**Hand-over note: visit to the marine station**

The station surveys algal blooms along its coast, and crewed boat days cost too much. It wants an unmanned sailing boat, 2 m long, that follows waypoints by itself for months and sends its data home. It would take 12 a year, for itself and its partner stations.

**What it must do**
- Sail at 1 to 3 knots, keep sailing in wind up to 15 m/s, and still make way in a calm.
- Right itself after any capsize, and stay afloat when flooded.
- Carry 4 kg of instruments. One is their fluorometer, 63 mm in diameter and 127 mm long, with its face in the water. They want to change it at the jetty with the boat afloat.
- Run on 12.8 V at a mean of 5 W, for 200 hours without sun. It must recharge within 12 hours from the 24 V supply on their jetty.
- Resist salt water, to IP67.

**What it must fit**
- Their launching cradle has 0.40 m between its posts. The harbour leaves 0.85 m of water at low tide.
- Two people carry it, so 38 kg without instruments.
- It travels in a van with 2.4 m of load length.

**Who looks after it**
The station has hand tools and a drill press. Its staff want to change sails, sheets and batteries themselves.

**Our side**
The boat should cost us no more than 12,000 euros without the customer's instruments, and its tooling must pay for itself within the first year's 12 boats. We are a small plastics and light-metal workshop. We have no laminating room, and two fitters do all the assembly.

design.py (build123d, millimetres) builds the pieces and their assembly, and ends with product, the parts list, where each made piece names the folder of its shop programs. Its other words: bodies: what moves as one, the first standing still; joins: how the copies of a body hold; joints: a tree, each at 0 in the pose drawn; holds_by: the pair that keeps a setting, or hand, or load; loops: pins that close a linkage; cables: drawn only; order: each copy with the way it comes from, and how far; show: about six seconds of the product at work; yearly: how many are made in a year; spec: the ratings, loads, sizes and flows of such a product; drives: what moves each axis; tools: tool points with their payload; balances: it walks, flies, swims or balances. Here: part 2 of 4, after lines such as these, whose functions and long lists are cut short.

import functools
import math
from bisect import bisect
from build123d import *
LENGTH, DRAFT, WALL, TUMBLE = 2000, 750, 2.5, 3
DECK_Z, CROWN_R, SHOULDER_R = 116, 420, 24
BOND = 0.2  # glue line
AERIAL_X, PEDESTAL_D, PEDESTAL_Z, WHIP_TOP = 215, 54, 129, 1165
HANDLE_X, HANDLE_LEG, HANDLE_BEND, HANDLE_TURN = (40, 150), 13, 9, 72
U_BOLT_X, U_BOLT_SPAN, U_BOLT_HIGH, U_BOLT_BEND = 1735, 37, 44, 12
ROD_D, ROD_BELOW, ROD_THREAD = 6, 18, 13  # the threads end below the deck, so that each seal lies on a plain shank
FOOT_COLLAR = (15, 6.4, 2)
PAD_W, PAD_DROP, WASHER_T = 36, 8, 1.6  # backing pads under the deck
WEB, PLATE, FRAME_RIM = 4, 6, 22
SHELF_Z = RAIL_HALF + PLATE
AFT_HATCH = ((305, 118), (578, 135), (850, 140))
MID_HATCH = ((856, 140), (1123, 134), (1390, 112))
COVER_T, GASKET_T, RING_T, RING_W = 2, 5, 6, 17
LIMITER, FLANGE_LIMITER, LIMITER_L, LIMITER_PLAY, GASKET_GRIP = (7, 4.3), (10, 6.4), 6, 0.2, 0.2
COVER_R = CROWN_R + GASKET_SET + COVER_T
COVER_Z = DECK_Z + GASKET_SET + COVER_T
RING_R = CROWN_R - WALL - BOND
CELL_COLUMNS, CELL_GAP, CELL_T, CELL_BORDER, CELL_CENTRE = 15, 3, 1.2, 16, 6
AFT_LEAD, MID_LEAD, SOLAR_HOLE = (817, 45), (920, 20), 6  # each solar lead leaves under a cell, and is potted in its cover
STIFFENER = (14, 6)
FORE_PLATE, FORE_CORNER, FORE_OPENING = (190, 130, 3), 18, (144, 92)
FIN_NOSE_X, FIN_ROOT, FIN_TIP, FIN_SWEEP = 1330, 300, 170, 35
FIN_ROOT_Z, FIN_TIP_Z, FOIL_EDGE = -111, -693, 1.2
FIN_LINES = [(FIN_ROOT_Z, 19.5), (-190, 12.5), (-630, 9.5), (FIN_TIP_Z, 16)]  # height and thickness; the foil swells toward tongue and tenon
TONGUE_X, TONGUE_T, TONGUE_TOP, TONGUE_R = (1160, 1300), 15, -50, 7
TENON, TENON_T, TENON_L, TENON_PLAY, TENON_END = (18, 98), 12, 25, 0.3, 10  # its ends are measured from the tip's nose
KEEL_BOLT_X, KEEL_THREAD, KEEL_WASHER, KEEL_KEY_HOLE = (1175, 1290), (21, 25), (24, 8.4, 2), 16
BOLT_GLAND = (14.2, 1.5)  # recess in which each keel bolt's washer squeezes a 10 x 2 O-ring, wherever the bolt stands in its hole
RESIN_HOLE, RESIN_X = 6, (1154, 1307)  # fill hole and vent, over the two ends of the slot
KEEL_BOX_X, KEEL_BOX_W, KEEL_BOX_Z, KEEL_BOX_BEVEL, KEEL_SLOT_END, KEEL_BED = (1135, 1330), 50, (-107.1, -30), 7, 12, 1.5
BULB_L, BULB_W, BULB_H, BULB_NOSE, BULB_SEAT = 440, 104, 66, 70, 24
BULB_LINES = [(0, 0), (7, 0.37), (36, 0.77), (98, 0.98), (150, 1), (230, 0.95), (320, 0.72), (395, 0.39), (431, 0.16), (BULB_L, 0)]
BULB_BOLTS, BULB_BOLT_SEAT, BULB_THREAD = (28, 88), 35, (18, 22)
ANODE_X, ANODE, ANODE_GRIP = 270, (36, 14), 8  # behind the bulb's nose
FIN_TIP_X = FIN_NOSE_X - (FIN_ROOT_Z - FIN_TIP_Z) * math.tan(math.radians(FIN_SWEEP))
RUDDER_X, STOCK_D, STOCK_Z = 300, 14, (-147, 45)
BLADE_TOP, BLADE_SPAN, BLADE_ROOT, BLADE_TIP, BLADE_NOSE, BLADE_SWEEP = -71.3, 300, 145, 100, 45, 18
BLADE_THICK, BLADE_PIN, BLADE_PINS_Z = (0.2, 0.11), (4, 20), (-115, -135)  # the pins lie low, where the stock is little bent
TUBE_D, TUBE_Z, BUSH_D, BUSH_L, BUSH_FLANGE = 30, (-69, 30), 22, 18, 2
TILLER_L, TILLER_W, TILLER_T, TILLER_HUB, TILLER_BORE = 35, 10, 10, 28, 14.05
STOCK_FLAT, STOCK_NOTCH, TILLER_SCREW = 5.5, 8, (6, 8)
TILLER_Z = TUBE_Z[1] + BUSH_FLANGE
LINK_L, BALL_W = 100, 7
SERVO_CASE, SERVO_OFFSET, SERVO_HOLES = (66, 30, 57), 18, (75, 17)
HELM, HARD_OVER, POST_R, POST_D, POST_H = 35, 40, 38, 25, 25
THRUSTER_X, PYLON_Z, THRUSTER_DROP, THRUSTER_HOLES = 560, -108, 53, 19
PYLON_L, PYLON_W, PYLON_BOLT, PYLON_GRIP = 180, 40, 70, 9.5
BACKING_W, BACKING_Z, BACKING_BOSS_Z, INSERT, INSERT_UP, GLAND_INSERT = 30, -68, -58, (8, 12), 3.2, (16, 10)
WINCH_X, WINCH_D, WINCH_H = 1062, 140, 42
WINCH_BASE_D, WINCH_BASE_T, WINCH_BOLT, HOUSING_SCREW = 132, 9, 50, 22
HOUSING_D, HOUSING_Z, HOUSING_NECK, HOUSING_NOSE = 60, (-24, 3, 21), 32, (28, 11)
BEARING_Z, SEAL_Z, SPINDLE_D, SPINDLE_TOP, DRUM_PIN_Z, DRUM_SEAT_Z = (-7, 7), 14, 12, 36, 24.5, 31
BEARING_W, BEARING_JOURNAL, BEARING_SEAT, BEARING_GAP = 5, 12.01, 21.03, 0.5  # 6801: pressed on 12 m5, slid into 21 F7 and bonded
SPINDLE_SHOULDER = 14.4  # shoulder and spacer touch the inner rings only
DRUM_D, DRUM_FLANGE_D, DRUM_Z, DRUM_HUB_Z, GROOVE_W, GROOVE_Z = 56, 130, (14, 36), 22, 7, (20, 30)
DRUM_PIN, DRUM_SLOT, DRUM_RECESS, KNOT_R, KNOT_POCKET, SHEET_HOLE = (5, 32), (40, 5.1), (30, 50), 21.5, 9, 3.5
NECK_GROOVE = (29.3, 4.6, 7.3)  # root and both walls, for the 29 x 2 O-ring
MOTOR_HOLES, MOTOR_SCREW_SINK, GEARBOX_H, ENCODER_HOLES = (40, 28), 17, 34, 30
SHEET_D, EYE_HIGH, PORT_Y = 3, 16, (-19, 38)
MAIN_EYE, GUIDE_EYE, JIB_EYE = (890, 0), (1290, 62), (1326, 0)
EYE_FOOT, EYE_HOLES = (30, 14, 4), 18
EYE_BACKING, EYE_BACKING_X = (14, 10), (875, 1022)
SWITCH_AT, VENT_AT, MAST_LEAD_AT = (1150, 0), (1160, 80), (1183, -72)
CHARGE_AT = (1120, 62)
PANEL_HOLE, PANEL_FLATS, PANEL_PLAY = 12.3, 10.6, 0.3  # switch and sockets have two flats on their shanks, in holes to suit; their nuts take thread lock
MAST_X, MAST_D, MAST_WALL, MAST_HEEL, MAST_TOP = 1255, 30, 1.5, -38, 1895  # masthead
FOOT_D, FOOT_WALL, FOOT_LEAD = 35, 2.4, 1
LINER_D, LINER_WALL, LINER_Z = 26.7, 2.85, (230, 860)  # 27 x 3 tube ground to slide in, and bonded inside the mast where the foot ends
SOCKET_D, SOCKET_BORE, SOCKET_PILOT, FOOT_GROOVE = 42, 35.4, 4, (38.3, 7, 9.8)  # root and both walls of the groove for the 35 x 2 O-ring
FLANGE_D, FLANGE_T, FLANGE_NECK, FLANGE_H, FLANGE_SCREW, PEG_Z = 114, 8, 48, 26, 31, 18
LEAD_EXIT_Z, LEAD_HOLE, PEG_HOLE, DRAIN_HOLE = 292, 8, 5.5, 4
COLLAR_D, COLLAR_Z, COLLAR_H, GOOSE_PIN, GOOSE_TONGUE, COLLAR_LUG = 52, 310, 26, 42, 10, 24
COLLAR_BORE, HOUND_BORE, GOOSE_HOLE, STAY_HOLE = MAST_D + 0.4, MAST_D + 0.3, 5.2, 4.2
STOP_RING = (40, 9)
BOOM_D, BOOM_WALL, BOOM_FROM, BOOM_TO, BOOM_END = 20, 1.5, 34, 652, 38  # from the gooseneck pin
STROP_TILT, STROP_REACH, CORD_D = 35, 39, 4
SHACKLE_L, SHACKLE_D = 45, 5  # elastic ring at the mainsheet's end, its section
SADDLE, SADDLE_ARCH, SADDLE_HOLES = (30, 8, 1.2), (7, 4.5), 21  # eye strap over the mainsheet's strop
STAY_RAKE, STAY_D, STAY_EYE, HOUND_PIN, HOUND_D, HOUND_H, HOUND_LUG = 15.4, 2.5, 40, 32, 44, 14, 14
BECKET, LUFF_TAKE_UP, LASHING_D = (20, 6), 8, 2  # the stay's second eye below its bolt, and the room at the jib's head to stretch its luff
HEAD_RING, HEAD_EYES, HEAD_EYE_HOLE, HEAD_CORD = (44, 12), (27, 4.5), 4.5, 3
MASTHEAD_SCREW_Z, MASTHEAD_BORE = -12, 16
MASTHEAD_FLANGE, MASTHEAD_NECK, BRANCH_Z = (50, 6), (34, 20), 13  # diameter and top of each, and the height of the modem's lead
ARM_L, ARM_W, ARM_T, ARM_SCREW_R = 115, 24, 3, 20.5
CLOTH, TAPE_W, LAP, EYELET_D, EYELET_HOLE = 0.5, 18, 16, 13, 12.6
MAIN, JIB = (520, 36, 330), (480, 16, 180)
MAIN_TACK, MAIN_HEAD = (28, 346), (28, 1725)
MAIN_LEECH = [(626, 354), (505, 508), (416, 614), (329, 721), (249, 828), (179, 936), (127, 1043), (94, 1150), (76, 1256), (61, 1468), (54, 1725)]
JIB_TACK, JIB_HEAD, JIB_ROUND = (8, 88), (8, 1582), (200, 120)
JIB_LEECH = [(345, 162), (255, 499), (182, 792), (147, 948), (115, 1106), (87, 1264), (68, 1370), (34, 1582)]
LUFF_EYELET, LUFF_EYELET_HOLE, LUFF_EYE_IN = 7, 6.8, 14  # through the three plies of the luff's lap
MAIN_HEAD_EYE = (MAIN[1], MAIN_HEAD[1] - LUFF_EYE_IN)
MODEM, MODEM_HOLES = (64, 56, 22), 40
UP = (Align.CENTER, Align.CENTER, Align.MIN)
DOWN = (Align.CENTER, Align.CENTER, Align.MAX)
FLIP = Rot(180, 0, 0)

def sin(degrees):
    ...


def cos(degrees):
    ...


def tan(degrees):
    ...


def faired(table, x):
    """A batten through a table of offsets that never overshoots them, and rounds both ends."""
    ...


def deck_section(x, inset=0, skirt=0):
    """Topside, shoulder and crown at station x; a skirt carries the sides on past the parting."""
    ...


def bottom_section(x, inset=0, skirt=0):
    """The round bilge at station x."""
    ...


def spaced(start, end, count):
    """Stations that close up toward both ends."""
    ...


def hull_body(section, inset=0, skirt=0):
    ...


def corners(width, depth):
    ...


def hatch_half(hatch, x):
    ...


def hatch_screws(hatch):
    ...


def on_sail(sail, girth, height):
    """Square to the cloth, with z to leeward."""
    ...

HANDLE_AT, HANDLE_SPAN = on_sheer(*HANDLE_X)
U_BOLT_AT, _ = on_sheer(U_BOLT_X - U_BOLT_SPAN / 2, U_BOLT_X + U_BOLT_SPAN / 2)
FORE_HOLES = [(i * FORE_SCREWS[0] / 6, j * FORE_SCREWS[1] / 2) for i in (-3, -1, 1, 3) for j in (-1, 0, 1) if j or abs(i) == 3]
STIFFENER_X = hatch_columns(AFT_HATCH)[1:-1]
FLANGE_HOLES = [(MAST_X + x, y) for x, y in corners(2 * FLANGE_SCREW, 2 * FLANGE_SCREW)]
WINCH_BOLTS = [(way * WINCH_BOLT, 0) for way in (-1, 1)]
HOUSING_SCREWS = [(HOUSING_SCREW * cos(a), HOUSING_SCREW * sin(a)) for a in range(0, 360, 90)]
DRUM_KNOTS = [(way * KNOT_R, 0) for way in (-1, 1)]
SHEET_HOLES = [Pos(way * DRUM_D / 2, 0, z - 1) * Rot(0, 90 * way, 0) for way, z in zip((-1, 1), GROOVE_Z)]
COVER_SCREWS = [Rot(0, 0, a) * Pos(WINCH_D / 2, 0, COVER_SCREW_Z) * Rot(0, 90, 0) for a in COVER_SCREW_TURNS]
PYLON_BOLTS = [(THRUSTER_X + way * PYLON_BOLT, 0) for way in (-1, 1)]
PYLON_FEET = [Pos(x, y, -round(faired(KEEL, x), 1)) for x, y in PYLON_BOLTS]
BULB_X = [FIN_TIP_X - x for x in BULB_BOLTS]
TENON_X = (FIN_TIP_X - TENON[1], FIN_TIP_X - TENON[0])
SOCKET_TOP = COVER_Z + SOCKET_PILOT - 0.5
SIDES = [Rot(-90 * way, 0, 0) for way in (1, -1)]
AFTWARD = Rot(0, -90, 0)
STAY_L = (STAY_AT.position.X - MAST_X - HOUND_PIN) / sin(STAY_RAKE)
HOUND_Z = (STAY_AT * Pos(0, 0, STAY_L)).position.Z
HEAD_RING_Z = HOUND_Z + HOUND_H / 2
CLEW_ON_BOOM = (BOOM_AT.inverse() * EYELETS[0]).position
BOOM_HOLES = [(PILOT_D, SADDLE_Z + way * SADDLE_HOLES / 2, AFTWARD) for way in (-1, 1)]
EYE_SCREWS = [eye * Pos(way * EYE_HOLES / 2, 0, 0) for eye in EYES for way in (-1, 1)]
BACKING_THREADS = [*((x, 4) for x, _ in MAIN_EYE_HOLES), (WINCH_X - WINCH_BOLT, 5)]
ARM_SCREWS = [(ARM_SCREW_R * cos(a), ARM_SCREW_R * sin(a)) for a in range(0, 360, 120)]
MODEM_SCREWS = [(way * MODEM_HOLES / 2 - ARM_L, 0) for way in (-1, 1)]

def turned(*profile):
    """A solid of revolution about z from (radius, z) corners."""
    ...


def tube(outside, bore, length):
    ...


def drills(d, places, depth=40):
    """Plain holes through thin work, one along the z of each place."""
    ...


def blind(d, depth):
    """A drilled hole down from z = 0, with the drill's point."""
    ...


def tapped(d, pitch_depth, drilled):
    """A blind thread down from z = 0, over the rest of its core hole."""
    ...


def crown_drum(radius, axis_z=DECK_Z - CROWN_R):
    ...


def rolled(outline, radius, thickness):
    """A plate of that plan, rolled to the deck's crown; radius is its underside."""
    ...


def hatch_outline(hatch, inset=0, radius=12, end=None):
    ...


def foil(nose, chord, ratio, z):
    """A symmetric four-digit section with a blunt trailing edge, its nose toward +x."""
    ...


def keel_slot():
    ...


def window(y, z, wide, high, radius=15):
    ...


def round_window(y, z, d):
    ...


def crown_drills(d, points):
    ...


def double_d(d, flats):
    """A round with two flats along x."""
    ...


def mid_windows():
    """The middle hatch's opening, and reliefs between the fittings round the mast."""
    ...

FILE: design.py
def make_mid_ring():
    """Also backs the mast flange and the jib sheet's eyes; the forward keel bolt goes in through a hole in it"""
    with BuildSketch() as plan:
        add(hatch_outline(MID_HATCH))
        add([*mid_windows(), window(1340, 66, 60, 56), window(1358, -8, 28, 68, 12), round_window(KEEL_BOLT_X[1], 0, KEEL_KEY_HOLE)], mode=Mode.SUBTRACT)
    with BuildPart() as ring:
        add(rolled(plan.sketch, RING_R - RING_T, RING_T))
        add(crown_drills(4, hatch_screws(MID_HATCH)) + drills(4, EYE_SCREWS[2:]) + crown_drills(SOCKET_D + 1, [(MAST_X, 0)]), mode=Mode.SUBTRACT)
        add(drills(5, [Pos(x, y, DECK_Z) for x, y in FLANGE_HOLES]), mode=Mode.SUBTRACT)
    return ring.part


def make_stiffener():
    """A flat bar under the aft cover's crown"""
    with BuildPart() as bar:
        with Locations(((STIFFENER_X[0] + STIFFENER_X[-1]) / 2, 0)):
            Box(round(STIFFENER_X[-1] - STIFFENER_X[0]) + 60, *STIFFENER, align=DOWN)
        with Locations(*[(x, 0) for x in STIFFENER_X]):
            Hole(2)
    return bar.part


def make_eye_backing():
    """A flat bar under the middle cover: it carries the mainsheet's eye, and ties it to the winch's base"""
    aft, fore = EYE_BACKING_X
    with BuildPart() as bar:
        with Locations(((aft + fore) / 2, 0)):
            Box(fore - aft, *EYE_BACKING, align=DOWN)
        for x, d in BACKING_THREADS:
            with Locations((x, 0)):
                Hole(d / 2)
    return bar.part


def solar_array(hatch, clear=()):
    """Cut back-contact cells on their bus ribbons, laminated to the deck's outline."""
    aft, fore = hatch[0][0] + CELL_BORDER + 1, hatch[2][0] - CELL_BORDER - 1
    pitch = (fore - aft + CELL_GAP) / CELL_COLUMNS
    with BuildSketch() as cells:
        for x in (aft + k * pitch for k in range(CELL_COLUMNS)):
            reach = min(hatch_half(hatch, x), hatch_half(hatch, x + pitch)) - CELL_BORDER
            with Locations(*[(x, way * (reach + CELL_CENTRE) / 2) for way in (-1, 1)]):
                Rectangle(pitch - CELL_GAP, reach - CELL_CENTRE, align=(Align.MIN, Align.CENTER))
        with Locations(*[((aft + fore) / 2, way * 94) for way in (-1, 1)]):
            Rectangle(fore - aft - 10, 2)
        with Locations((aft + 2.5 * pitch, 0)):
            Rectangle(3, 3 * CELL_CENTRE)
        for at, d in clear:
            with Locations(at):
                Circle(d / 2, mode=Mode.SUBTRACT)
    with BuildPart() as array:
        extrude(cells.faces().sort_by(SortBy.AREA)[-1], amount=2 * DECK_Z, dir=(0, 0, 1))
        with BuildSketch(Plane.YZ.shift_origin((0, 0, DECK_Z - CROWN_R))):
            with BuildLine():
                under, over = [[(r * sin(a), r * cos(a)) for a in range(-24, 25, 4)] for r in (COVER_R + BOND / 2, COVER_R + CELL_T)]
                for points in (under, over):
                    Spline(*points)
                for end in (0, -1):
                    Line(under[end], over[end])
            make_face()
        extrude(amount=LENGTH, both=True, mode=Mode.INTERSECT)
    return array.part


def make_aft_solar_array():
    return solar_array(AFT_HATCH)


def make_mid_solar_array():
    fittings = [(at, EYE_FOOT[0] + 3) for at in (MAIN_EYE, GUIDE_EYE, JIB_EYE)] + [(at, 24) for at in (SWITCH_AT, VENT_AT, MAST_LEAD_AT, CHARGE_AT)]
    return solar_array(MID_HATCH, [((WINCH_X, 0), WINCH_D + 2), ((MAST_X, 0), FLANGE_D + 2), *fittings])


def make_lead_potting():
    """Fills a solar lead's hole in its cover, and grips the lead below it"""
    r = SOLAR_HOLE / 2
    return turned((2, 0), (r, 0), (r, -COVER_T), (9, -COVER_T - 0.1), (9, -8), (7, -10), (2, -10))


def fore_plate(long, wide, radius, thickness, hole, opening=False):
    with BuildPart() as plate:
        with BuildSketch():
            RectangleRounded(long, wide, radius)
            if opening:
                RectangleRounded(*FORE_OPENING, 12, mode=Mode.SUBTRACT)
        extrude(amount=thickness)
        with Locations(*FORE_HOLES):
            Hole(hole / 2)
    return plate.part


def make_fore_cover():
    return fore_plate(*FORE_PLATE[:2], FORE_CORNER, FORE_PLATE[2], 4.5)


def make_fore_gasket():
    return fore_plate(FORE_PLATE[0] - 4, FORE_PLATE[1] - 4, FORE_CORNER - 2, GASKET_T, LIMITER[0] - GASKET_GRIP, True)


def make_fore_ring():
    return fore_plate(FORE_OPENING[0] + 2 * RING_W, FORE_OPENING[1] + 2 * RING_W, 14, RING_T, 4, True)


# ======================================================================== Deck fittings

def bent_loop(span, leg, radius, turn):
    """A rod bent to an arch on two legs, which are threaded M6; past turn degrees a wide arc joins them."""
    x, z = -span / 2 + radius * (1 - cos(turn)), leg + radius * sin(turn)
    with BuildPart() as loop:
        with BuildLine(Plane.XZ) as path:
            for way in (-1, 1):
                Line((way * span / 2, -ROD_BELOW), (way * span / 2, leg))
                TangentArc((way * span / 2, leg), (-way * x, z), tangent=(0, 1))
            if turn < 90:
                TangentArc((x, z), (-x, z), tangent=(sin(turn), cos(turn)))
            else:
                Line((x, z), (-x, z))
        with BuildSketch(Plane((-span / 2, 0, -ROD_BELOW))):
            Circle(ROD_D / 2)
        sweep(path=path.wire())
    return loop.part


def make_stern_handle():
    return bent_loop(HANDLE_SPAN, HANDLE_LEG, HANDLE_BEND, HANDLE_TURN)


def make_u_bolt():
    return bent_loop(U_BOLT_SPAN, U_BOLT_HIGH - U_BOLT_BEND, U_BOLT_BEND, 90)


def make_foot_collar():
    """TIG-welded all round a leg, square to the deck there; it presses the leg's seal."""
    return tube(*FOOT_COLLAR)


def backing_pad(place, span):
    """Bonded under the deck; it spreads a lift of the whole boat, and gives the nuts a square seat"""
    with BuildPart() as pad:
        with BuildSketch(Plane.XY.offset(-PAD_DROP)):
            SlotOverall(span + PAD_W, PAD_W)
        extrude(amount=2 * PAD_DROP)
        add(place.inverse() * hull_body(deck_section, WALL + BOND), mode=Mode.INTERSECT)
        with Locations((-span / 2, 0), (span / 2, 0)):
            Hole(6.6 / 2, 2 * PAD_DROP)
    return pad.part


def make_stern_pad():
    return backing_pad(HANDLE_AT, HANDLE_SPAN)


def make_bow_pad():
    return backing_pad(U_BOLT_AT, U_BOLT_SPAN)


def make_aerial_base():
    with BuildPart() as base:
        with BuildSketch(Plane.XZ):
            with BuildLine():
                Polyline((22, 9), (22, 0), (6, 0), (6, -14), (0, -14), (0, 40), (1.25, 40), (1.25, 62), (3, 62), (6, 28), (7, 24))
                RadiusArc((7, 24), (22, 9), 17)
            make_face()
        revolve(axis=Axis.Z)
    return base.part


def make_whip():
    long = WHIP_TOP - PEDESTAL_Z - 40
    with BuildPart() as whip:
        Cylinder(1.25, long, align=UP)
        with Locations((0, 0, long)):
            Sphere(2.5)
    return whip.part


ELBOW_HIGH, ELBOW_R, ELBOW_ARM = 28, 10, 18


def make_aerial_elbow():
    """A right-angle gland, M12 x 1.5, for the aerial's coax."""
    with BuildPart() as elbow:
        with BuildLine(Plane.XZ) as path:
            FilletPolyline((0, -14), (0, ELBOW_HIGH), (-ELBOW_ARM, ELBOW_HIGH), radius=ELBOW_R)
        with BuildSketch(Plane.XY.offset(-14)):
            Circle(6)
            Circle(2, mode=Mode.SUBTRACT)
        sweep(path=path.wire())
        with BuildSketch():
            RegularPolygon(8, 6, major_radius=False)
            Circle(3, mode=Mode.SUBTRACT)
        extrude(amount=4)
    return elbow.part


EYE_R, EYE_BAR = 8.5, 2.5


def make_sheet_eye():
    """A bullseye fairlead on a foot for two M4 screws, which stand in line with the sheet's pull."""
    with BuildPart() as eye:
        with BuildSketch():
            SlotOverall(*EYE_FOOT[:2])
        extrude(amount=EYE_FOOT[2])
        Cylinder(4, EYE_HIGH - EYE_R + 0.5, align=UP)
        with Locations((0, 0, EYE_HIGH)):
            Torus(EYE_R, EYE_BAR, rotation=(0, 90, 0))
        with GridLocations(EYE_HOLES, 0, 2, 1):
            Hole(4.3 / 2)
    return eye.part


def make_main_switch():
    with BuildPart() as switch:
        add(turned((0, 0), (7, 0), (7, 8), (8, 9), (8, 16), (7, 17), (0, 17)))
        extrude(double_d(12, PANEL_FLATS), amount=-22)
        with BuildSketch():
            RegularPolygon(8, 6, major_radius=False)
        extrude(amount=5)
    return switch.part


SOCKET_HEX, SOCKET_NOSE = 4, 14


def make_deck_socket():
    """A sealed M12 circular socket, IEC 61076-2, on an M12 x 1.5 panel thread."""
    with BuildPart() as socket:
        Cylinder(6, SOCKET_NOSE, align=UP)
        extrude(double_d(12, PANEL_FLATS), amount=-11)
        with BuildSketch():
            RegularPolygon(8.5, 6, major_radius=False)
        extrude(amount=SOCKET_HEX)
    return socket.part


LEAD_PLUG_TOP = 46


def make_lead_plug():
    return turned((6, 6), (7.5, 6), (7.5, 18), (6.5, 19), (6.5, 36), (4, LEAD_PLUG_TOP), (0, LEAD_PLUG_TOP), (0, SOCKET_NOSE), (6, SOCKET_NOSE))


def make_socket_cap():
    return turned((6, 6), (7.5, 6), (7.5, 16), (6.5, 17), (0, 17), (0, SOCKET_NOSE), (6, SOCKET_NOSE))


def make_vent():
    return turned((3, -10), (6, -10), (6, 0), (8.5, 0), (8.5, 4), (6, 6), (0, 6), (0, 3), (3, 3))


# ======================================================================== Keel

def make_keel_box():
    low, top = KEEL_BOX_Z
    with BuildPart() as box:
        with Locations((sum(KEEL_BOX_X) / 2, 0, low)):
            Box(KEEL_BOX_X[1] - KEEL_BOX_X[0], KEEL_BOX_W, top - low, align=UP)
        chamfer(box.edges().filter_by(Axis.X).group_by(Axis.Z)[0], KEEL_BOX_BEVEL)
        extrude(Pos(0, 0, low) * keel_slot(), amount=TONGUE_TOP - low, dir=(0, 0, 1), mode=Mode.SUBTRACT)
        with Locations(*[(x, 0, top) for x in KEEL_BOLT_X]):
            CounterBoreHole(4.5, BOLT_GLAND[0] / 2, BOLT_GLAND[1])
        with Locations(*[(x, 0, top) for x in RESIN_X]):
            Hole(RESIN_HOLE / 2)
        with Locations((MAST_X, 0, top)):
            Hole(SOCKET_D / 2 + 0.1, top - MAST_HEEL)
    return box.part


def tenon_outline(ends, root, top):
    """In (x, z), with the cutter's radius where it leaves the foil."""
    (aft, fore), way = ends, math.copysign(1, top - root)
    with BuildSketch() as outline:
        with BuildLine():
            Polyline((aft, root + way * TONGUE_R), (aft, top - 2 * way), (aft + 2, top), (fore - 2, top), (fore, top - 2 * way), (fore, root + way * TONGUE_R))
            TangentArc((fore, root + way * TONGUE_R), (fore + TONGUE_R, root), tangent=(0, -way))
            Line((fore + TONGUE_R, root), (aft - TONGUE_R, root))
            TangentArc((aft - TONGUE_R, root), (aft, root + way * TONGUE_R), tangent=(1, 0))
        make_face()
    return outline.sketch


def tongue_outline():
    return tenon_outline(TONGUE_X, FIN_ROOT_Z, TONGUE_TOP)


def fin_sections():
    """Nose, chord, thickness ratio and height of each of the fin's sections."""
    shares = [(FIN_ROOT_Z - z) / (FIN_ROOT_Z - FIN_TIP_Z) for z, _ in FIN_LINES]
    chords = [FIN_ROOT + share * (FIN_TIP - FIN_ROOT) for share in shares]
    return [(FIN_NOSE_X + share * (FIN_TIP_X - FIN_NOSE_X), chord, thick / chord, z) for share, chord, (z, thick) in zip(shares, chords, FIN_LINES)]


def make_keel_fin():
    with BuildPart() as fin:
        add(Solid.make_loft([foil(*section) for section in fin_sections()], ruled=True))
        extrude(Plane.XZ * tongue_outline(), amount=TONGUE_T / 2, both=True)
        extrude(Plane.XZ * tenon_outline(TENON_X, FIN_TIP_Z, FIN_TIP_Z - TENON_L), amount=TENON_T / 2, both=True)
        add([Pos(x, 0, TONGUE_TOP) * tapped(8, *KEEL_THREAD) for x in KEEL_BOLT_X], mode=Mode.SUBTRACT)
        add([Pos(x, 0, FIN_TIP_Z - TENON_L) * FLIP * tapped(6, *BULB_THREAD) for x in BULB_X], mode=Mode.SUBTRACT)
    return fin.part


def make_keel_bedding():
    """Cast round the waxed tongue, which leaves no play and still draws out. With the slot's mouth taped, it is injected at the aft hole until it rises in the vent."""
    with BuildPart() as bedding:
        extrude(Pos(0, 0, KEEL_BOX_Z[0]) * keel_slot(), amount=TONGUE_TOP - KEEL_BOX_Z[0], dir=(0, 0, 1))
        with Locations(*[(x, 0, TONGUE_TOP) for x in RESIN_X]):
            Cylinder(RESIN_HOLE / 2, KEEL_BOX_Z[1] - TONGUE_TOP, align=UP)
        with Locations((sum(TONGUE_X) / 2, 0, TONGUE_TOP)):
            Box(TONGUE_X[1] - TONGUE_X[0], TONGUE_T, TONGUE_TOP - FIN_ROOT_Z, align=DOWN, mode=Mode.SUBTRACT)
        extrude(Plane.XZ * tongue_outline(), amount=TONGUE_T / 2, both=True, mode=Mode.SUBTRACT)
    return bedding.part


def bulb_body():
    """A flattened torpedo, its nose at the origin; each half leans in from the parting for draft."""
    sections = []
    for x in spaced(0, BULB_L, 32):
        half, high = BULB_W / 2 * faired(BULB_LINES, x), BULB_H / 2 * faired(BULB_LINES, x)
        halves = [[(-x, way * (half - high * sin(a) * tan(TUMBLE)) * cos(a), way * high * sin(a)) for a in range(0, 181, 15)] for way in (1, -1)]
        sections.append(Wire([Edge.make_spline(points, parameters=list(range(len(points)))) for points in halves]))
    return Solid.make_loft(sections)


def bulb_socket():
    with BuildSketch() as socket:
        with Locations((-BULB_NOSE - sum(TENON) / 2, 0)):
            RectangleRounded(TENON[1] - TENON[0] + 2 * TENON_END, TENON_T + TENON_PLAY, 5.5)
    return socket.sketch


def make_ballast_bulb():
    """Bedded in epoxy on the fin's tenon and bolted to it."""
    with BuildPart() as bulb:
        add(bulb_body())
        split(bisect_by=Plane.XY.offset(BULB_SEAT), keep=Keep.BOTTOM)
        extrude(Pos(0, 0, BULB_SEAT) * bulb_socket(), amount=TENON_L + BOND / 2, dir=(0, 0, -1), mode=Mode.SUBTRACT)
        with Locations(*[Pos(-BULB_NOSE - x, 0, -BULB_H / 2) * FLIP for x in BULB_BOLTS]):
            CounterBoreHole(3.3, 6, BULB_H / 2 + BULB_SEAT - BULB_BOLT_SEAT, BULB_H)
        add(Pos(-ANODE_X, 0, BULB_SEAT) * tapped(6, *BULB_THREAD), mode=Mode.SUBTRACT)
    return bulb.part


def make_anode():
    r, high = ANODE[0] / 2, ANODE[1]
    return turned((3.3, 0), (r, 0), (r - 1, high - 6), (r - 8, high), (5.5, high), (5.5, ANODE_GRIP), (3.3, ANODE_GRIP))


# ======================================================================== Steering

STOCK_SEAL = 4  # height of the 14 x 22 lip seal


def make_rudder_tube():
    low, top = TUBE_Z
    r, bore, seat, seal = TUBE_D / 2, STOCK_D / 2 + 1, BUSH_D / 2, top - BUSH_L - STOCK_SEAL
    return turned((seat + 0.5, low), (r - 0.5, low), (r, low + 0.5), (r, SHELF_Z), (r + 4, SHELF_Z), (r + 4, top), (seat + 0.5, top), (seat, top - 0.5),
                  (seat, seal), (bore, seal), (bore, low + BUSH_L + 1), (seat, low + BUSH_L + 1), (seat, low + 0.5))


def make_rudder_bush():
    """Pressed in, which closes its bore by 0.05; blade and tiller keep the two flanges from walking out."""
    bore, r, rim = STOCK_D / 2 + 0.1, BUSH_D / 2 + 0.045, BUSH_D / 2 + 3
    return turned((bore, -BUSH_L), (r - 0.5, -BUSH_L), (r, 1 - BUSH_L), (r, 0), (rim, 0), (rim, BUSH_FLANGE), (bore + 0.4, BUSH_FLANGE), (bore, BUSH_FLANGE - 0.4))


def make_rudder_stock():
    """The tiller's screw stands in a notch, so that the rudder can't drop out even if it slackens."""
    low, top = STOCK_Z
    r = STOCK_D / 2
    with BuildPart() as stock:
        add(turned((0, low), (r - 0.8, low), (r, low + 0.8), (r, top - 1.5), (r - 0.8, top), (0, top)))
        with Locations((STOCK_FLAT, 0, TILLER_Z + TILLER_T / 2)):
            Box(r, STOCK_D, STOCK_NOTCH, align=(Align.MIN, Align.CENTER, Align.CENTER), mode=Mode.SUBTRACT)
        add(drills(BLADE_PIN[0], [Pos(0, 0, z) * Rot(90, 0, 0) for z in BLADE_PINS_Z]), mode=Mode.SUBTRACT)
    return stock.part


def make_rudder_blade():
    with BuildPart() as blade:
        tip_nose = BLADE_NOSE - BLADE_SPAN * tan(BLADE_SWEEP)
        add(Solid.make_loft([foil(BLADE_NOSE, BLADE_ROOT, BLADE_THICK[0], BLADE_TOP), foil(tip_nose, BLADE_TIP, BLADE_THICK[1], BLADE_TOP - BLADE_SPAN)], ruled=True))
        with Locations((0, 0, STOCK_Z[0])):
            Cylinder(STOCK_D / 2 + 0.1, BLADE_SPAN, align=UP, mode=Mode.SUBTRACT)
        add(drills(BLADE_PIN[0] + 0.4, [Pos(0, 0, z) * Rot(90, 0, 0) for z in BLADE_PINS_Z]), mode=Mode.SUBTRACT)
    return blade.part


def make_tiller():
    with BuildPart() as tiller:
        with BuildSketch() as plan:
            Circle(TILLER_HUB / 2)
            with Locations((0, TILLER_L / 2)):
                SlotCenterToCenter(TILLER_L, TILLER_W, rotation=90)
            fillet([v for v in plan.vertices() if 0 < v.Y < TILLER_HUB / 2], 4.5)
        extrude(amount=TILLER_T)
        Hole(TILLER_BORE / 2)
        with Locations((0, TILLER_L)):
            Hole(2)
        with Locations((0, 0, TILLER_T / 2)):
            Cylinder(TILLER_SCREW[0] / 2, TILLER_HUB, rotation=(0, 90, 0), align=UP, mode=Mode.SUBTRACT)
    return tiller.part


def make_stop_post():
    """Solvent-welded to the shelf, where a screw locates it."""
    with BuildPart() as post:
        Cylinder(POST_D / 2, POST_H, align=UP)
        add(FLIP * tapped(4, 12, 15), mode=Mode.SUBTRACT)
    return post.part


def make_servo():
    """Its origin is on the output's axis, under the lugs."""
    long, wide, high = SERVO_CASE
    with BuildPart() as servo:
        with BuildSketch(Plane.XY.offset(14)):
            with Locations((SERVO_OFFSET, 0)):
                RectangleRounded(long, wide, 3)
        extrude(amount=-high)
        with Locations((SERVO_OFFSET, 0)):
            Box(SERVO_HOLES[0] + 9, wide - 2, 3, align=UP)
            with Locations(*corners(*SERVO_HOLES)):
                Hole(1.7)
        Cylinder(11, 18, align=UP)
        with Locations((0, 0, 18)):
            Hole(4.05, 12)
    return servo.part


def make_servo_horn():
    top = TILLER_Z + TILLER_T - SHELF_Z
    with BuildPart() as horn:
        with BuildSketch(Plane.XY.offset(top)):
            Circle(8)
            with Locations((0, TILLER_L / 2)):
                SlotCenterToCenter(TILLER_L, TILLER_W, rotation=90)
        extrude(amount=-8)
        with Locations((0, 0, 6)):
            Cylinder(4, top - 8, align=UP)
        with Locations((0, TILLER_L, top)):
            Hole(2)
    return horn.part


ROD_END_L = 24


def make_rod_end():
    with BuildPart() as eye:
        Cylinder(8, 5)
        with Locations((6, 0)):
            Cylinder(3.4, ROD_END_L - 6, rotation=(0, 90, 0), align=UP)
        Sphere(4.8, mode=Mode.SUBTRACT)
        with Locations((ROD_END_L - 12, 0)):
            Cylinder(2, 12, rotation=(0, 90, 0), align=UP, mode=Mode.SUBTRACT)
    return eye.part


def make_rod_end_ball():
    with BuildPart() as ball:
        Sphere(4.75)
        Box(10, 10, BALL_W, mode=Mode.INTERSECT)
        Cylinder(2.05, 10, mode=Mode.SUBTRACT)
    return ball.part


# ======================================================================== Thruster

def make_pylon():
    with BuildPart() as pylon:
        with BuildSketch(Plane((THRUSTER_X, 0, PYLON_Z))):
            Ellipse(PYLON_L / 2, PYLON_W / 2)
        extrude(amount=40)
        add(hull_body(bottom_section), mode=Mode.SUBTRACT)
        with Locations(*[foot * Pos(0, 0, -PYLON_GRIP - 20) * FLIP for foot in PYLON_FEET]):
            CounterBoreHole(2.75, 4.75, 20, 40)
        with Locations((THRUSTER_X, 0, PYLON_Z + 40)):
            Hole(3.5, 40)
            with Locations(*corners(THRUSTER_HOLES, THRUSTER_HOLES)):
                CounterBoreHole(1.7, 3.25, 30, 40)
    return pylon.part


def make_backing_block():
    """Sealed in epoxy and bonded over the hull's three holes: the pylon's bolts end blind in it, and a gland on a sealing washer passes the cable."""
    with BuildPart() as block:
        with BuildSketch(Plane((THRUSTER_X, 0, BACKING_Z))):
            SlotOverall(2 * PYLON_BOLT + 24, BACKING_W)
        extrude(amount=-40)
        with Locations((*PYLON_BOLTS[0], BACKING_Z)):
            Cylinder(8.5, BACKING_BOSS_Z - BACKING_Z, align=UP)
        add(hull_body(bottom_section, WALL + BOND), mode=Mode.INTERSECT)
        with Locations(*[foot * FLIP for foot in PYLON_FEET]):
            CounterBoreHole(2.75, INSERT[0] / 2 + 0.1, INSERT_UP + INSERT[1], INSERT_UP + INSERT[1] + 3)
        with Locations((THRUSTER_X, 0, BACKING_Z)):
            CounterBoreHole(3.5, GLAND_INSERT[0] / 2 + 0.1, GLAND_INSERT[1], 40)
    return block.part


def about_x(*profile):
    return Rot(0, 90, 0) * turned(*profile)


def make_thruster_nozzle():
    """Nozzle with its mounting pad, and the tail cone on two vanes."""
    with BuildPart() as nozzle:
        with BuildSketch():
            with BuildLine():
                Spline((-26, 41), (-8, 39), (8, 39), (18, 41), (24, 46), (18, 50), (0, 48.5), (-26, 43))
                Line((-26, 43), (-26, 41))
            make_face()
        revolve(axis=Axis.X)
        with BuildSketch(Plane.XY.offset(THRUSTER_DROP)):
            RectangleRounded(30, 30, 5)
        extrude(amount=-10)
        add(about_x((0, -14), (18, -14), (18, -24), (15.5, -34), (10, -45), (0, -55)))
        with Locations((-21, 0)):
            Box(9, 83, 2.5)
        with Locations((0, 0, THRUSTER_DROP)):
            with Locations(*corners(THRUSTER_HOLES, THRUSTER_HOLES)):
                Hole(1.5, 8)
    return nozzle.part

def make_thruster_base():
    """Nose cone, four arms, bearing tube and the potted stator."""
    with BuildPart() as base:
        with BuildSketch():
            with BuildLine():
                Polyline((58, 0), (22, 0), (22, 2.55), (-6, 2.55), (-6, 11.5), (9, 11.5), (9, 6), (13, 6), (13, 18), (36, 18))
                Spline((36, 18), (48, 13), (58, 0), tangents=((1, 0), (0.3, -1)))
            make_face()
        revolve(axis=Axis.X)
        with BuildSketch(Plane.XY, mode=Mode.PRIVATE) as arm:
            Polygon((14, 17), (28, 17), (17, 44), (11, 44), align=None)
        add([Rot(a, 0, 0) * Solid.extrude(Pos(0, 0, -1.5) * arm.face(), (0, 0, 3)) for a in range(45, 360, 90)])
        add(make_thruster_nozzle(), mode=Mode.SUBTRACT)
    return base.part


def make_propeller():
    """Magnet bell on its shaft, with three right-handed blades of 56 pitch."""
    with BuildPart() as propeller:
        add(about_x((0, -13), (18, -13), (18, 12), (12, 12), (12, -6.2), (2.5, -6.2), (2.5, 21.8), (0, 21.8)))
        sections = [Pos(0, 0, r) * Rot(0, 0, math.degrees(math.atan(56 / (2 * math.pi * r))) - 90) * foil(chord / 2, chord, 0.1, 0)
                    for r, chord in ((13.5, 19), (22, 25), (30, 24), (37, 13))]
        add([Rot(a, 0, 0) * Solid.make_loft(sections) for a in (30, 150, 270)])
    return propeller.part


# ======================================================================== Sheet winch

def make_winch_base():
    """Its underside is a saddle that sits on the middle cover"""
    with BuildPart() as base:
        with Locations((0, 0, WINCH_BASE_T)):
            Cylinder(WINCH_BASE_D / 2, 2 * WINCH_BASE_T, align=DOWN)
            Hole(HOUSING_NECK / 2 + 0.2)
            with Locations(*HOUSING_SCREWS):
                Hole(4.5 / 2)
            with Locations(*WINCH_BOLTS):
                Hole(5.5 / 2)
        with Locations((0, 0, HOUSING_Z[1])):
            Cylinder(HOUSING_D / 2 + 0.1, 20, align=DOWN, mode=Mode.SUBTRACT)
        chamfer(base.edges().filter_by(GeomType.CIRCLE).filter_by(lambda edge: abs(edge.radius - HOUSING_NECK / 2) < 1).sort_by(Axis.Z)[0], 0.8)
        add(crown_drum(COVER_R, -COVER_R), mode=Mode.SUBTRACT)
        add([place * Pos(0, 0, (WINCH_BASE_D - WINCH_D) / 2) * tapped(3, 8, 10) for place in COVER_SCREWS], mode=Mode.SUBTRACT)
    return base.part


def make_winch_housing():
    """One bore for both 6801 bearings, deeper than they reach, for the gear motor sets their height; above it a seat for a 12 x 22 x 7 seal"""
    low, shoulder, top = HOUSING_Z
    r, neck, nose, step, seat = HOUSING_D / 2, HOUSING_NECK / 2, HOUSING_NOSE[0] / 2, HOUSING_NOSE[1], BEARING_Z[1] + BEARING_W + BEARING_GAP
    with BuildPart() as housing:
        add(turned((11.5, low), (r - 0.5, low), (r, low + 0.5), (r, shoulder - 0.5), (r - 0.5, shoulder), (neck, shoulder), (neck, step - 2), (nose, step), (nose, top - 0.5),
                   (nose - 0.5, top), (11.5, top), (11, top - 1), (11, SEAL_Z), (9, SEAL_Z), (9, seat), (BEARING_SEAT / 2, seat), (BEARING_SEAT / 2, BEARING_Z[0] - 0.5), (11.5, BEARING_Z[0] - 1.5)))
        add(Pos(0, 0, NECK_GROOVE[1]) * tube(HOUSING_D, NECK_GROOVE[0], NECK_GROOVE[2] - NECK_GROOVE[1]), mode=Mode.SUBTRACT)
        with Locations(*[(x, y, shoulder) for x, y in corners(*MOTOR_HOLES)]):
            CounterBoreHole(4.5 / 2, 4, MOTOR_SCREW_SINK)
        add([Pos(x, y, shoulder) * tapped(4, 12, 15) for x, y in HOUSING_SCREWS], mode=Mode.SUBTRACT)
    return housing.part


def make_bearing_spacer():
    """Stands on the spindle between the inner rings, as the stop that the upper one is pressed down to"""
    return tube(SPINDLE_SHOULDER, SPINDLE_D + 0.1, BEARING_Z[1] - BEARING_Z[0] - BEARING_W)


SPINDLE_HUB, SPINDLE_LOW, SPINDLE_PIN, SPINDLE_PIN_Z = 20, -23, 3, -17


def make_spindle():
    """Stands on its hub while the bearings are pressed on; the hub is then pinned to the gear motor's 8 mm shaft, and the housing's bore keeps the pin in"""
    r, hub, collar, journal = SPINDLE_D / 2, SPINDLE_HUB / 2, SPINDLE_SHOULDER / 2, BEARING_JOURNAL / 2
    shoulder, end = BEARING_Z[0], BEARING_Z[1] + BEARING_W
    with BuildPart() as spindle:
        add(turned((0, SPINDLE_LOW), (hub - 0.5, SPINDLE_LOW), (hub, SPINDLE_LOW + 0.5), (hub, shoulder - 2), (collar, shoulder - 2), (collar, shoulder), (journal, shoulder),
                   (journal, end), (r, end + 1), (r, SPINDLE_TOP - 1.5), (r - 0.7, SPINDLE_TOP), (0, SPINDLE_TOP)))
        add(Pos(0, 0, SPINDLE_LOW) * FLIP * blind(8, 13), mode=Mode.SUBTRACT)
        for d, z in ((SPINDLE_PIN, SPINDLE_PIN_Z), (DRUM_PIN[0], DRUM_PIN_Z)):
            add(drills(d, [Pos(0, 0, z) * Rot(90, 0, 0)]), mode=Mode.SUBTRACT)
        add(Pos(0, 0, DRUM_SEAT_Z) * tube(2 * SPINDLE_D, 10, 1.25), mode=Mode.SUBTRACT)  # groove for a DIN 6799 10 clip
    return spindle.part


def make_drum():
    """Each sheet passes from its groove to a knot in a pocket; the spindle's cross pin drives the slot in the hub"""
    low, top = DRUM_Z
    rim, core, bore, under, over = DRUM_FLANGE_D / 2, DRUM_D / 2, SPINDLE_D / 2 + 0.05, DRUM_RECESS[0] / 2, DRUM_RECESS[1] / 2
    grooves = [corner for z in GROOVE_Z for corner in ((rim, z - GROOVE_W / 2), (core, z - GROOVE_W / 2), (core, z + GROOVE_W / 2), (rim, z + GROOVE_W / 2))]
    with BuildPart() as drum:
        add(turned((bore, DRUM_HUB_Z), (under, DRUM_HUB_Z), (under, low), (rim, low), *grooves, (rim, top), (over, top), (over, DRUM_SEAT_Z), (bore, DRUM_SEAT_Z)))
        with BuildSketch(Plane.XY.offset(low)):
            SlotOverall(*DRUM_SLOT, rotation=90)
        extrude(amount=DRUM_PIN_Z + DRUM_PIN[0] / 2 - low, mode=Mode.SUBTRACT)
        with Locations(*DRUM_KNOTS):
            Hole(KNOT_POCKET / 2)
        add(drills(SHEET_HOLE, SHEET_HOLES, DRUM_D - 2 * KNOT_R), mode=Mode.SUBTRACT)
    return drum.part


def make_winch_cover():
    """Shrouds the drum's flanges so closely that a slack sheet can't leave its groove."""
    with BuildPart() as cover:
        with Locations((0, 0, 1.5)):
            Cylinder(WINCH_D / 2, WINCH_H - 1.5, align=UP)
        fillet(cover.edges().sort_by(Axis.Z)[-1], 5)
        Cylinder(WINCH_BASE_D / 2 + 0.2, WINCH_H - 3, align=UP, mode=Mode.SUBTRACT)
        for way, y, z in zip((-1, 1), PORT_Y, GROOVE_Z):
            with BuildSketch(Plane.YZ.offset(way * 20)):
                with Locations((y, z)):
                    SlotOverall(22, GROOVE_W)
            extrude(amount=way * WINCH_D / 2, mode=Mode.SUBTRACT)
        add(drills(3.4, COVER_SCREWS, 12), mode=Mode.SUBTRACT)
    return cover.part


MOTOR_TAIL = -98


def make_gear_motor():
    """Worm gear motor, 60 x 40 gearbox; its origin is where the shaft leaves the mounting face"""
    with BuildPart() as motor:
        with BuildSketch():
            with Locations((-5, 0)):
                RectangleRounded(60, 40, 4)
        extrude(amount=-GEARBOX_H)
        with Locations((-34, 0, -GEARBOX_H / 2)):
            Cylinder(15.5, -34 - MOTOR_TAIL, rotation=(0, -90, 0), align=UP)
        add(turned((0, 0), (4.05, 0), (4.05, -4), (15.2, -4), (15.2, -16), (3.05, -16), (3.05, -GEARBOX_H), (0, -GEARBOX_H)), mode=Mode.SUBTRACT)
        with Locations(*corners(*MOTOR_HOLES)):
            Hole(2, 8)
        with Locations(*[Pos(way * ENCODER_HOLES / 2, 0, -GEARBOX_H) * FLIP for way in (-1, 1)]):
            Hole(1.5, 8)
    return motor.part


def make_gear_motor_shaft():
    with BuildPart() as shaft:
        add(turned((0, 13), (3.99, 13), (3.99, -4.1), (15, -4.1), (15, -15.9), (3, -15.9), (3, -GEARBOX_H - 5), (0, -GEARBOX_H - 5)))
        with Locations((3, 0, 2)):
            Box(4, 8, 12, align=(Align.MIN, Align.CENTER, Align.MIN), mode=Mode.SUBTRACT)
        add(drills(SPINDLE_PIN, [Pos(0, 0, SPINDLE_PIN_Z - HOUSING_Z[0]) * Rot(90, 0, 0)]), mode=Mode.SUBTRACT)
    return shaft.part


def make_encoder():
    with BuildPart() as encoder:
        with BuildSketch():
            SlotOverall(ENCODER_HOLES + 8, 22)
        extrude(amount=-3)
        Cylinder(11, 14, align=DOWN)
        Hole(4, 6.5)
        with Locations(*[(way * ENCODER_HOLES / 2, 0) for way in (-1, 1)]):
            Hole(1.7)
    return encoder.part


def make_sheet_turn():
    """The part of a sheet that lies on the drum, drawn as one closed turn"""
    with BuildPart() as turn:
        Torus((DRUM_D + SHEET_D) / 2 - 0.1, SHEET_D / 2)
    return turn.part


# ======================================================================== Mast and boom

def make_mast_socket():
    """Its top centres the flange, which is screwed down over it as its jig while it is bonded"""
    r, bore, high = SOCKET_D / 2, SOCKET_BORE / 2, SOCKET_TOP - MAST_HEEL
    return turned((bore, 0), (r, 0), (r, high - 0.8), (r - 0.8, high), (bore + 0.8, high), (bore, high - 0.8))


def make_mast_flange():
    """An O-ring in its bore keeps the sea out of the socket; above that, a hole aft drains the mast."""
    r, neck, bore, pilot = FLANGE_D / 2, FLANGE_NECK / 2, SOCKET_BORE / 2, SOCKET_D / 2 + 0.1
    with BuildPart() as flange:
        add(turned((bore, SOCKET_PILOT), (pilot, SOCKET_PILOT), (pilot, -FLANGE_T), (r, -FLANGE_T), (r, FLANGE_T - 3), (r - 3, FLANGE_T), (neck + 6, FLANGE_T), (neck, FLANGE_T + 6),
                   (neck, FLANGE_H - 3), (neck - 3, FLANGE_H), (bore + 1, FLANGE_H), (bore, FLANGE_H - 1)))
        add(crown_drum(COVER_R, -COVER_R), mode=Mode.SUBTRACT)
        with Locations((0, 0, FOOT_GROOVE[1])):
            Cylinder(FOOT_GROOVE[0] / 2, FOOT_GROOVE[2] - FOOT_GROOVE[1], align=UP, mode=Mode.SUBTRACT)
        with Locations(*[(x - MAST_X, y, FLANGE_T) for x, y in FLANGE_HOLES]):
            Hole(5.5 / 2)
        with Locations((0, 0, PEG_Z)):
            Cylinder(2.5, FLANGE_NECK, rotation=(-90, 0, 0), align=UP, mode=Mode.SUBTRACT)
            Cylinder(DRAIN_HOLE / 2, FLANGE_NECK, rotation=(0, -90, 0), align=UP, mode=Mode.SUBTRACT)
    return flange.part


# Holes in the spars, each through one wall: diameter, height and the way that it faces
LEAD_HOLES = [(LEAD_HOLE, LEAD_EXIT_Z, AFTWARD)]
FOOT_HOLES = [(PEG_HOLE, COVER_Z + PEG_Z, SIDES[0]), (DRAIN_HOLE, COVER_Z + PEG_Z, AFTWARD), *LEAD_HOLES]
MAST_HOLES = FOOT_HOLES + [(PEG_HOLE, z, side) for z in (HOUND_Z, MAST_TOP + MASTHEAD_SCREW_Z) for side in SIDES]


def spar(d, wall, low, top, holes, lead_in=0):
    with BuildPart() as body:
        add(tube(d, d - 2 * wall, top - low))
        if lead_in:
            chamfer(body.edges().group_by(Axis.Z)[0].sort_by(SortBy.RADIUS)[-1], lead_in)
        for hole, z, way in holes:
            with Locations(Pos(0, 0, z - low) * way):
                Cylinder(hole / 2, d, align=UP, mode=Mode.SUBTRACT)
    return body.part


def make_lead_grommet():
    """Lines the masthead lead's hole through the foot, the mast and its liner."""
    r = LEAD_HOLE / 2
    return turned((2.55, -8), (r + 0.1, -8), (r + 0.1, 0), (r + 1.5, 0), (r + 1.5, 1.5), (2.55, 1.5))


def make_mast():
    return spar(MAST_D, MAST_WALL, MAST_HEEL, MAST_TOP, MAST_HOLES)


def make_mast_foot():
    return spar(FOOT_D, FOOT_WALL, MAST_HEEL, COLLAR_Z, FOOT_HOLES, FOOT_LEAD)


def make_mast_liner():
    return spar(LINER_D, LINER_WALL, *LINER_Z, LEAD_HOLES)


def make_mast_bung():
    """Bonded in the mast under its drain"""
    with BuildPart() as bung:
        Cylinder(MAST_D / 2 - MAST_WALL - BOND / 2, PLATE, align=DOWN)
    return bung.part


def forked_ring(outside, bore, high, pin, lug, slot, hole):
    """A ring on the mast with a fork toward +x and a cross hole through the fork."""
    with BuildPart() as ring:
        with BuildSketch() as plan:
            Circle(outside / 2)
            Rectangle(pin + 9, lug, align=(Align.MIN, Align.CENTER))
            fillet([v for v in plan.vertices() if 0 < v.X < outside / 2 and abs(abs(v.Y) - lug / 2) < 0.01], 5.5)
            with Locations((outside / 2 + 1 + pin / 2, 0)):
                SlotOverall(pin, slot, mode=Mode.SUBTRACT)
        extrude(amount=high)
        Hole(bore / 2)
        add(drills(hole, [Pos(pin, 0, high / 2) * Rot(90, 0, 0)]), mode=Mode.SUBTRACT)
    return ring.part


def make_boom_collar():
    return forked_ring(COLLAR_D, COLLAR_BORE, COLLAR_H, GOOSE_PIN, COLLAR_LUG, GOOSE_TONGUE + 0.2, GOOSE_HOLE)


def make_hound():
    """The tips of its two screws stand in holes in the mast; with them out, it slides off for a change of sail"""
    with BuildPart() as hound:
        add(forked_ring(HOUND_D, HOUND_BORE, HOUND_H, HOUND_PIN, HOUND_LUG, 5, STAY_HOLE))
        add(drills(5, [Pos(0, 0, HOUND_H / 2) * SIDES[0]], 2 * HOUND_D), mode=Mode.SUBTRACT)
    return hound.part


def make_head_ring():
    """Turns with the mainsail on top of the hound, and carries its head"""
    (outside, high), (reach, half) = HEAD_RING, HEAD_EYES
    with BuildPart() as ring:
        with BuildSketch() as plan:
            Circle(outside / 2)
            with Locations((reach / 2, 0)):
                RectangleRounded(reach + 14, 2 * half + 14, 7)
            fillet([v for v in plan.vertices() if v.X > 0 and abs(math.hypot(v.X, v.Y) - outside / 2) < 0.01 and abs(v.Y) > 1], 5.5)
        extrude(amount=high)
        Hole(COLLAR_BORE / 2)
        with Locations((reach, -half), (reach, half)):
            Hole(HEAD_EYE_HOLE / 2)
    return ring.part


def make_stop_ring():
    """Two set screws hold it, so that the boom's collar can be renewed."""
    r, high, bore = STOP_RING[0] / 2, STOP_RING[1], MAST_D / 2 + 0.1
    with BuildPart() as ring:
        add(turned((bore, 0), (r, 0), (r, high - 1), (r - 1, high), (bore + 0.5, high), (bore, high - 0.5)))
        add(drills(4, [Pos(0, 0, high / 2) * SIDES[0]], 4 * r), mode=Mode.SUBTRACT)
    return ring.part


GOOSE_D, GOOSE_BODY, SPIGOT_L, BOOM_EYE = 24, (-8, 11), 30, (8, 26)


def make_gooseneck():
    """Along z from its pin: a tongue for the collar's fork, and a spigot for the boom."""
    r, spigot, (tip, neck) = GOOSE_D / 2, BOOM_D / 2 - BOOM_WALL - 0.05, GOOSE_BODY
    with BuildPart() as gooseneck:
        add(turned((0, tip), (r - 2, tip), (r, tip + 2), (r, BOOM_FROM - 6), (BOOM_D / 2, BOOM_FROM), (spigot, BOOM_FROM), (spigot, BOOM_FROM + SPIGOT_L - 1),
                   (spigot - 1, BOOM_FROM + SPIGOT_L), (0, BOOM_FROM + SPIGOT_L)))
        with Locations(*[(0, way * (GOOSE_TONGUE + GOOSE_D) / 2, neck) for way in (-1, 1)]):
            Box(2 * GOOSE_D, GOOSE_D, 2 * GOOSE_D, align=DOWN, mode=Mode.SUBTRACT)
        add(drills(GOOSE_HOLE, [Rot(90, 0, 0)]), mode=Mode.SUBTRACT)
    return gooseneck.part


def make_boom():
    return spar(BOOM_D, BOOM_WALL, BOOM_FROM, BOOM_TO, BOOM_HOLES)


def make_saddle():
    """An eye strap with curved feet, screwed over the mainsheet's strop, so that it can't slide either way along the boom."""
    (long, wide, thick), (span, high) = SADDLE, SADDLE_ARCH
    with BuildPart() as saddle:
        with BuildSketch(Plane.XZ):
            with Locations((0, thick)):
                Rectangle(long, 2 * thick, align=(Align.CENTER, Align.MAX))
            with Locations((0, -high / 2)):
                RectangleRounded(span + 2 * thick, 3 * high + 2 * thick, 2 + thick)
                RectangleRounded(span, 3 * high, 2, mode=Mode.SUBTRACT)
        extrude(amount=wide / 2, both=True)
        with Locations((0, 0, -BOOM_D / 2)):
            Cylinder(BOOM_D / 2, 2 * long, rotation=(0, 90, 0), mode=Mode.SUBTRACT)
        with GridLocations(SADDLE_HOLES, 0, 2, 1):
            Hole(3.2 / 2)
    return saddle.part


def make_boom_end():
    r, spigot = BOOM_D / 2 + 2, BOOM_D / 2 - BOOM_WALL - 0.05
    with BuildPart() as plug:
        add(turned((0, -20), (spigot - 1, -20), (spigot, -19), (spigot, 0), (r, 0), (r, 16), (r - 2, 20), (r - 2, BOOM_END - 5), (r - 6, BOOM_END), (0, BOOM_END)))
        add(drills(BOOM_EYE[0], [Pos(0, 0, BOOM_EYE[1]) * Rot(90, 0, 0)]), mode=Mode.SUBTRACT)
    return plug.part


MOUNT_D, MOUNT_L, MOUNT_PITCH = 25.4, 22, 1.814
BRANCH_AT = Pos(-MASTHEAD_NECK[0] / 2, 0, BRANCH_Z) * AFTWARD


def make_masthead():
    """Screwed into the mast; it carries the modem's arm, and the weather sensor on a 1-14 UNS marine mount, whose plug passes its bore"""
    (flange, step), (neck, seat) = MASTHEAD_FLANGE, MASTHEAD_NECK
    spigot, r, top, bore = MAST_D / 2 - MAST_WALL - 0.1, MOUNT_D / 2, seat + MOUNT_L, MASTHEAD_BORE / 2
    with BuildPart() as head:
        add(turned((bore, -25), (spigot - 1, -25), (spigot, -24), (spigot, 0), (flange / 2, 0), (flange / 2, step), (neck / 2, step), (neck / 2, seat), (r - 1.4, seat),
                   (r - 1.4, seat + 4), (r, seat + 4), (r, top - 1.4), (r - 1.4, top), (bore, top)))
        rims = head.edges().filter_by(GeomType.CIRCLE).group_by(SortBy.RADIUS)
        chamfer([*rims[0], *rims[-1], rims[-2].sort_by(Axis.Z)[-1]], 0.5)
        add(drills(5, [Pos(0, 0, MASTHEAD_SCREW_Z) * SIDES[0]]) + drills(LEAD_HOLE, [BRANCH_AT], neck), mode=Mode.SUBTRACT)
        with Locations(*ARM_SCREWS):
            Hole(2)
    return head.part


def make_modem_arm():
    """Screwed under the masthead's flange; it holds the modem clear of the waves, aft of the weather sensor and below its wind channel"""
    with BuildPart() as arm:
        with BuildSketch():
            Circle(MASTHEAD_FLANGE[0] / 2 + 2)
            reach = ARM_L + MODEM_HOLES / 2
            with Locations((-reach / 2, 0)):
                SlotCenterToCenter(reach, ARM_W)
            Circle(MAST_D / 2 + 0.3, mode=Mode.SUBTRACT)
        extrude(amount=-ARM_T)
        with Locations(*ARM_SCREWS, *MODEM_SCREWS):
            Hole(4.5 / 2)
    return arm.part


def make_weather_sensor():
    """Ultrasonic wind, pressure, temperature and position; four posts carry the reflector over the wind channel"""
    with BuildPart() as sensor:
        add(turned((MOUNT_D / 2, 0), (20, 0), (22, 30), (36, 52), (36, 84), (0, 84), (0, MOUNT_L + 4), (MOUNT_D / 2, MOUNT_L + 4)))
        add(turned((0, 98), (36, 98), (36, 112), (31, 123), (18, 130), (0, 131)))
        with Locations((0, 0, 83)):
            with PolarLocations(30, 4):
                Cylinder(3, 16, align=UP)
    return sensor.part


def make_forestay():
    """Wire with a swaged eye at each end. The jib is stretched between the lower eye and a becket in the upper one, and comes off with its stay."""
    low, top, becket = JIB_TACK[1] - 0.5, JIB_HEAD[1] + LUFF_TAKE_UP, STAY_L - BECKET[0]
    with BuildPart() as stay:
        add(turned((0, STAY_EYE + 5), (1.7, STAY_EYE + 5), (1.7, STAY_EYE + 12), (3, STAY_EYE + 16), (3, low), (STAY_D / 2, low), (STAY_D / 2, top), (3, top),
                   (3, becket - 14), (1.7, becket - 10), (1.7, becket - 4), (0, becket - 4)))
        with BuildSketch(Plane.XZ):
            with Locations((0, STAY_L - BECKET[0] / 2)):
                Rectangle(7, BECKET[0])
            for at, bore in ((STAY_EYE, 8), (becket, BECKET[1]), (STAY_L, STAY_HOLE)):
                with Locations((0, at)):
                    Circle(bore / 2 + 3.5)
                    Circle(bore / 2, mode=Mode.SUBTRACT)
        extrude(amount=2, both=True)
    return stay.part


def cord_loop(big, small, apart, d=CORD_D):
    """A spliced loop of cord round two centres on x."""
    lean = math.degrees(math.asin((big - small) / apart))
    left, right = [(at + r * sin(lean), r * cos(lean)) for at, r in ((0, big), (apart, small))]
    flipped = lambda p: (p[0], -p[1])
    with BuildPart() as loop:
        with BuildLine() as path:
            Line(left, right)
            ThreePointArc(right, (apart + small, 0), flipped(right))
            Line(flipped(right), flipped(left))
            ThreePointArc(flipped(left), (-big, 0), left)
        with BuildSketch(Plane(left, z_dir=(cos(lean), -sin(lean), 0))):
            Circle(d / 2)
        sweep(path=path.wire())
    return loop.part


def make_boom_strop():
    return cord_loop((BOOM_D + CORD_D - 0.6) / 2 / cos(STROP_TILT), 9, STROP_REACH - 9)


SHACKLE_R = (CORD_D + SHACKLE_D) / 2 - 0.1


def make_sheet_shackle():
    """A polyurethane ring between the mainsheet and the strop, which is spliced through it. It stretches in a gybe and so spares the winch's worm."""
    return cord_loop(SHACKLE_R, SHACKLE_R, SHACKLE_L - 2 * SHACKLE_R, SHACKLE_D)


def make_clew_lashing():
    return cord_loop((BOOM_D + CORD_D) / 2 - 0.1, 4.3, -CLEW_ON_BOOM.X - EYELET_D / 2 - 0.8)


def make_tack_lashing():
    big = (ROD_D + CORD_D) / 2 - 0.1
    return cord_loop(big, 4.5, STAY_EYE - 2.1 - 4.5 - U_BOLT_BEND)


# The head lashing's lower and upper bight, in the mainsail's frame: it bears on the eyelet's rim, and on the head ring between its holes
HEAD_BIGHTS = [Vector(MAIN_HEAD_EYE[0], 0, MAIN_HEAD_EYE[1] + LUFF_EYELET / 2 - HEAD_CORD / 2 - 0.8 + HEAD_EYES[1]),
               Vector(HEAD_EYES[0] - 0.6, 0, HEAD_RING_Z + HEAD_RING[1] - 1.8)]


def make_head_lashing():
    return cord_loop(HEAD_EYES[1], HEAD_EYES[1], (HEAD_BIGHTS[1] - HEAD_BIGHTS[0]).length, HEAD_CORD)


def make_boom_band():
    """Three turns of cord, whipped tight round the boom."""
    with BuildPart() as band:
        with Locations(*[(0, 0, k * (CORD_D - 0.6)) for k in (-1, 0, 1)]):
            Torus((BOOM_D + CORD_D) / 2 - 0.1, CORD_D / 2)
    return band.part


# ======================================================================== Sails

def across(sail, point):
    """A point of the cloth as seen square to the middle of its camber."""
    radius, _, middle = sail
    return radius * math.sin((point[0] - middle) / radius), point[1]


def sail_outline(sail, tack, head, leech, foot=()):
    with BuildSketch() as outline:
        with BuildLine():
            Spline(*[across(sail, p) for p in leech])
            Polyline(*[across(sail, p) for p in (leech[-1], head, tack)])
            Spline(*[across(sail, p) for p in (tack, *foot, leech[0])])
        make_face()
    return outline.sketch


def main_outline():
    return sail_outline(MAIN, MAIN_TACK, MAIN_HEAD, MAIN_LEECH)


def jib_outline():
    return sail_outline(JIB, JIB_TACK, JIB_HEAD, JIB_LEECH, [JIB_ROUND])


def cloth(sail, outline, layer=0, eyes=(), luff_eyes=()):
    """A panel set to the sail's camber; layer 1 lies on its windward face."""
    radius, lap, middle = sail
    drum = Solid.make_cylinder(radius - (layer + 0.5) * CLOTH, MAST_TOP, Plane((lap, radius, 0), x_dir=(0, 1, 0)))
    with BuildPart(mode=Mode.PRIVATE) as pattern:
        extrude(on_sail(sail, middle, 0) * outline, amount=radius / 3, both=True)
    with BuildPart() as panel:
        thicken((drum.faces().filter_by(GeomType.CYLINDER)[0] & pattern.part).faces(), amount=CLOTH)
        for d, places in ((EYELET_HOLE, eyes), (LUFF_EYELET_HOLE, luff_eyes)):
            if places:
                add(drills(d, [on_sail(sail, *at) for at in places]), mode=Mode.SUBTRACT)
    return panel.part


def behind_lap(sail):
    """All of the sail that its luff sleeve leaves free."""
    with BuildSketch() as free:
        with Locations(across(sail, (sail[1] + LAP / 2 + 0.5, 0))):
            Rectangle(MAST_TOP, MAST_TOP, align=Align.MIN)
    return free.sketch


def corner(sail, at, radius):
    return round_window(*across(sail, at), 2 * radius)


MAIN_PATCHES, JIB_PATCHES = ((MAIN_LEECH[0], 75), ((100, 346), 60)), ((JIB_LEECH[0], 55), (JIB_TACK, 60))


def leech_band(outline):
    return (outline - Pos(-TAPE_W, -TAPE_W / 2) * outline - Pos(-TAPE_W, TAPE_W) * outline)


def largest(sketch):
    return sketch.faces().sort_by(SortBy.AREA)[-1]
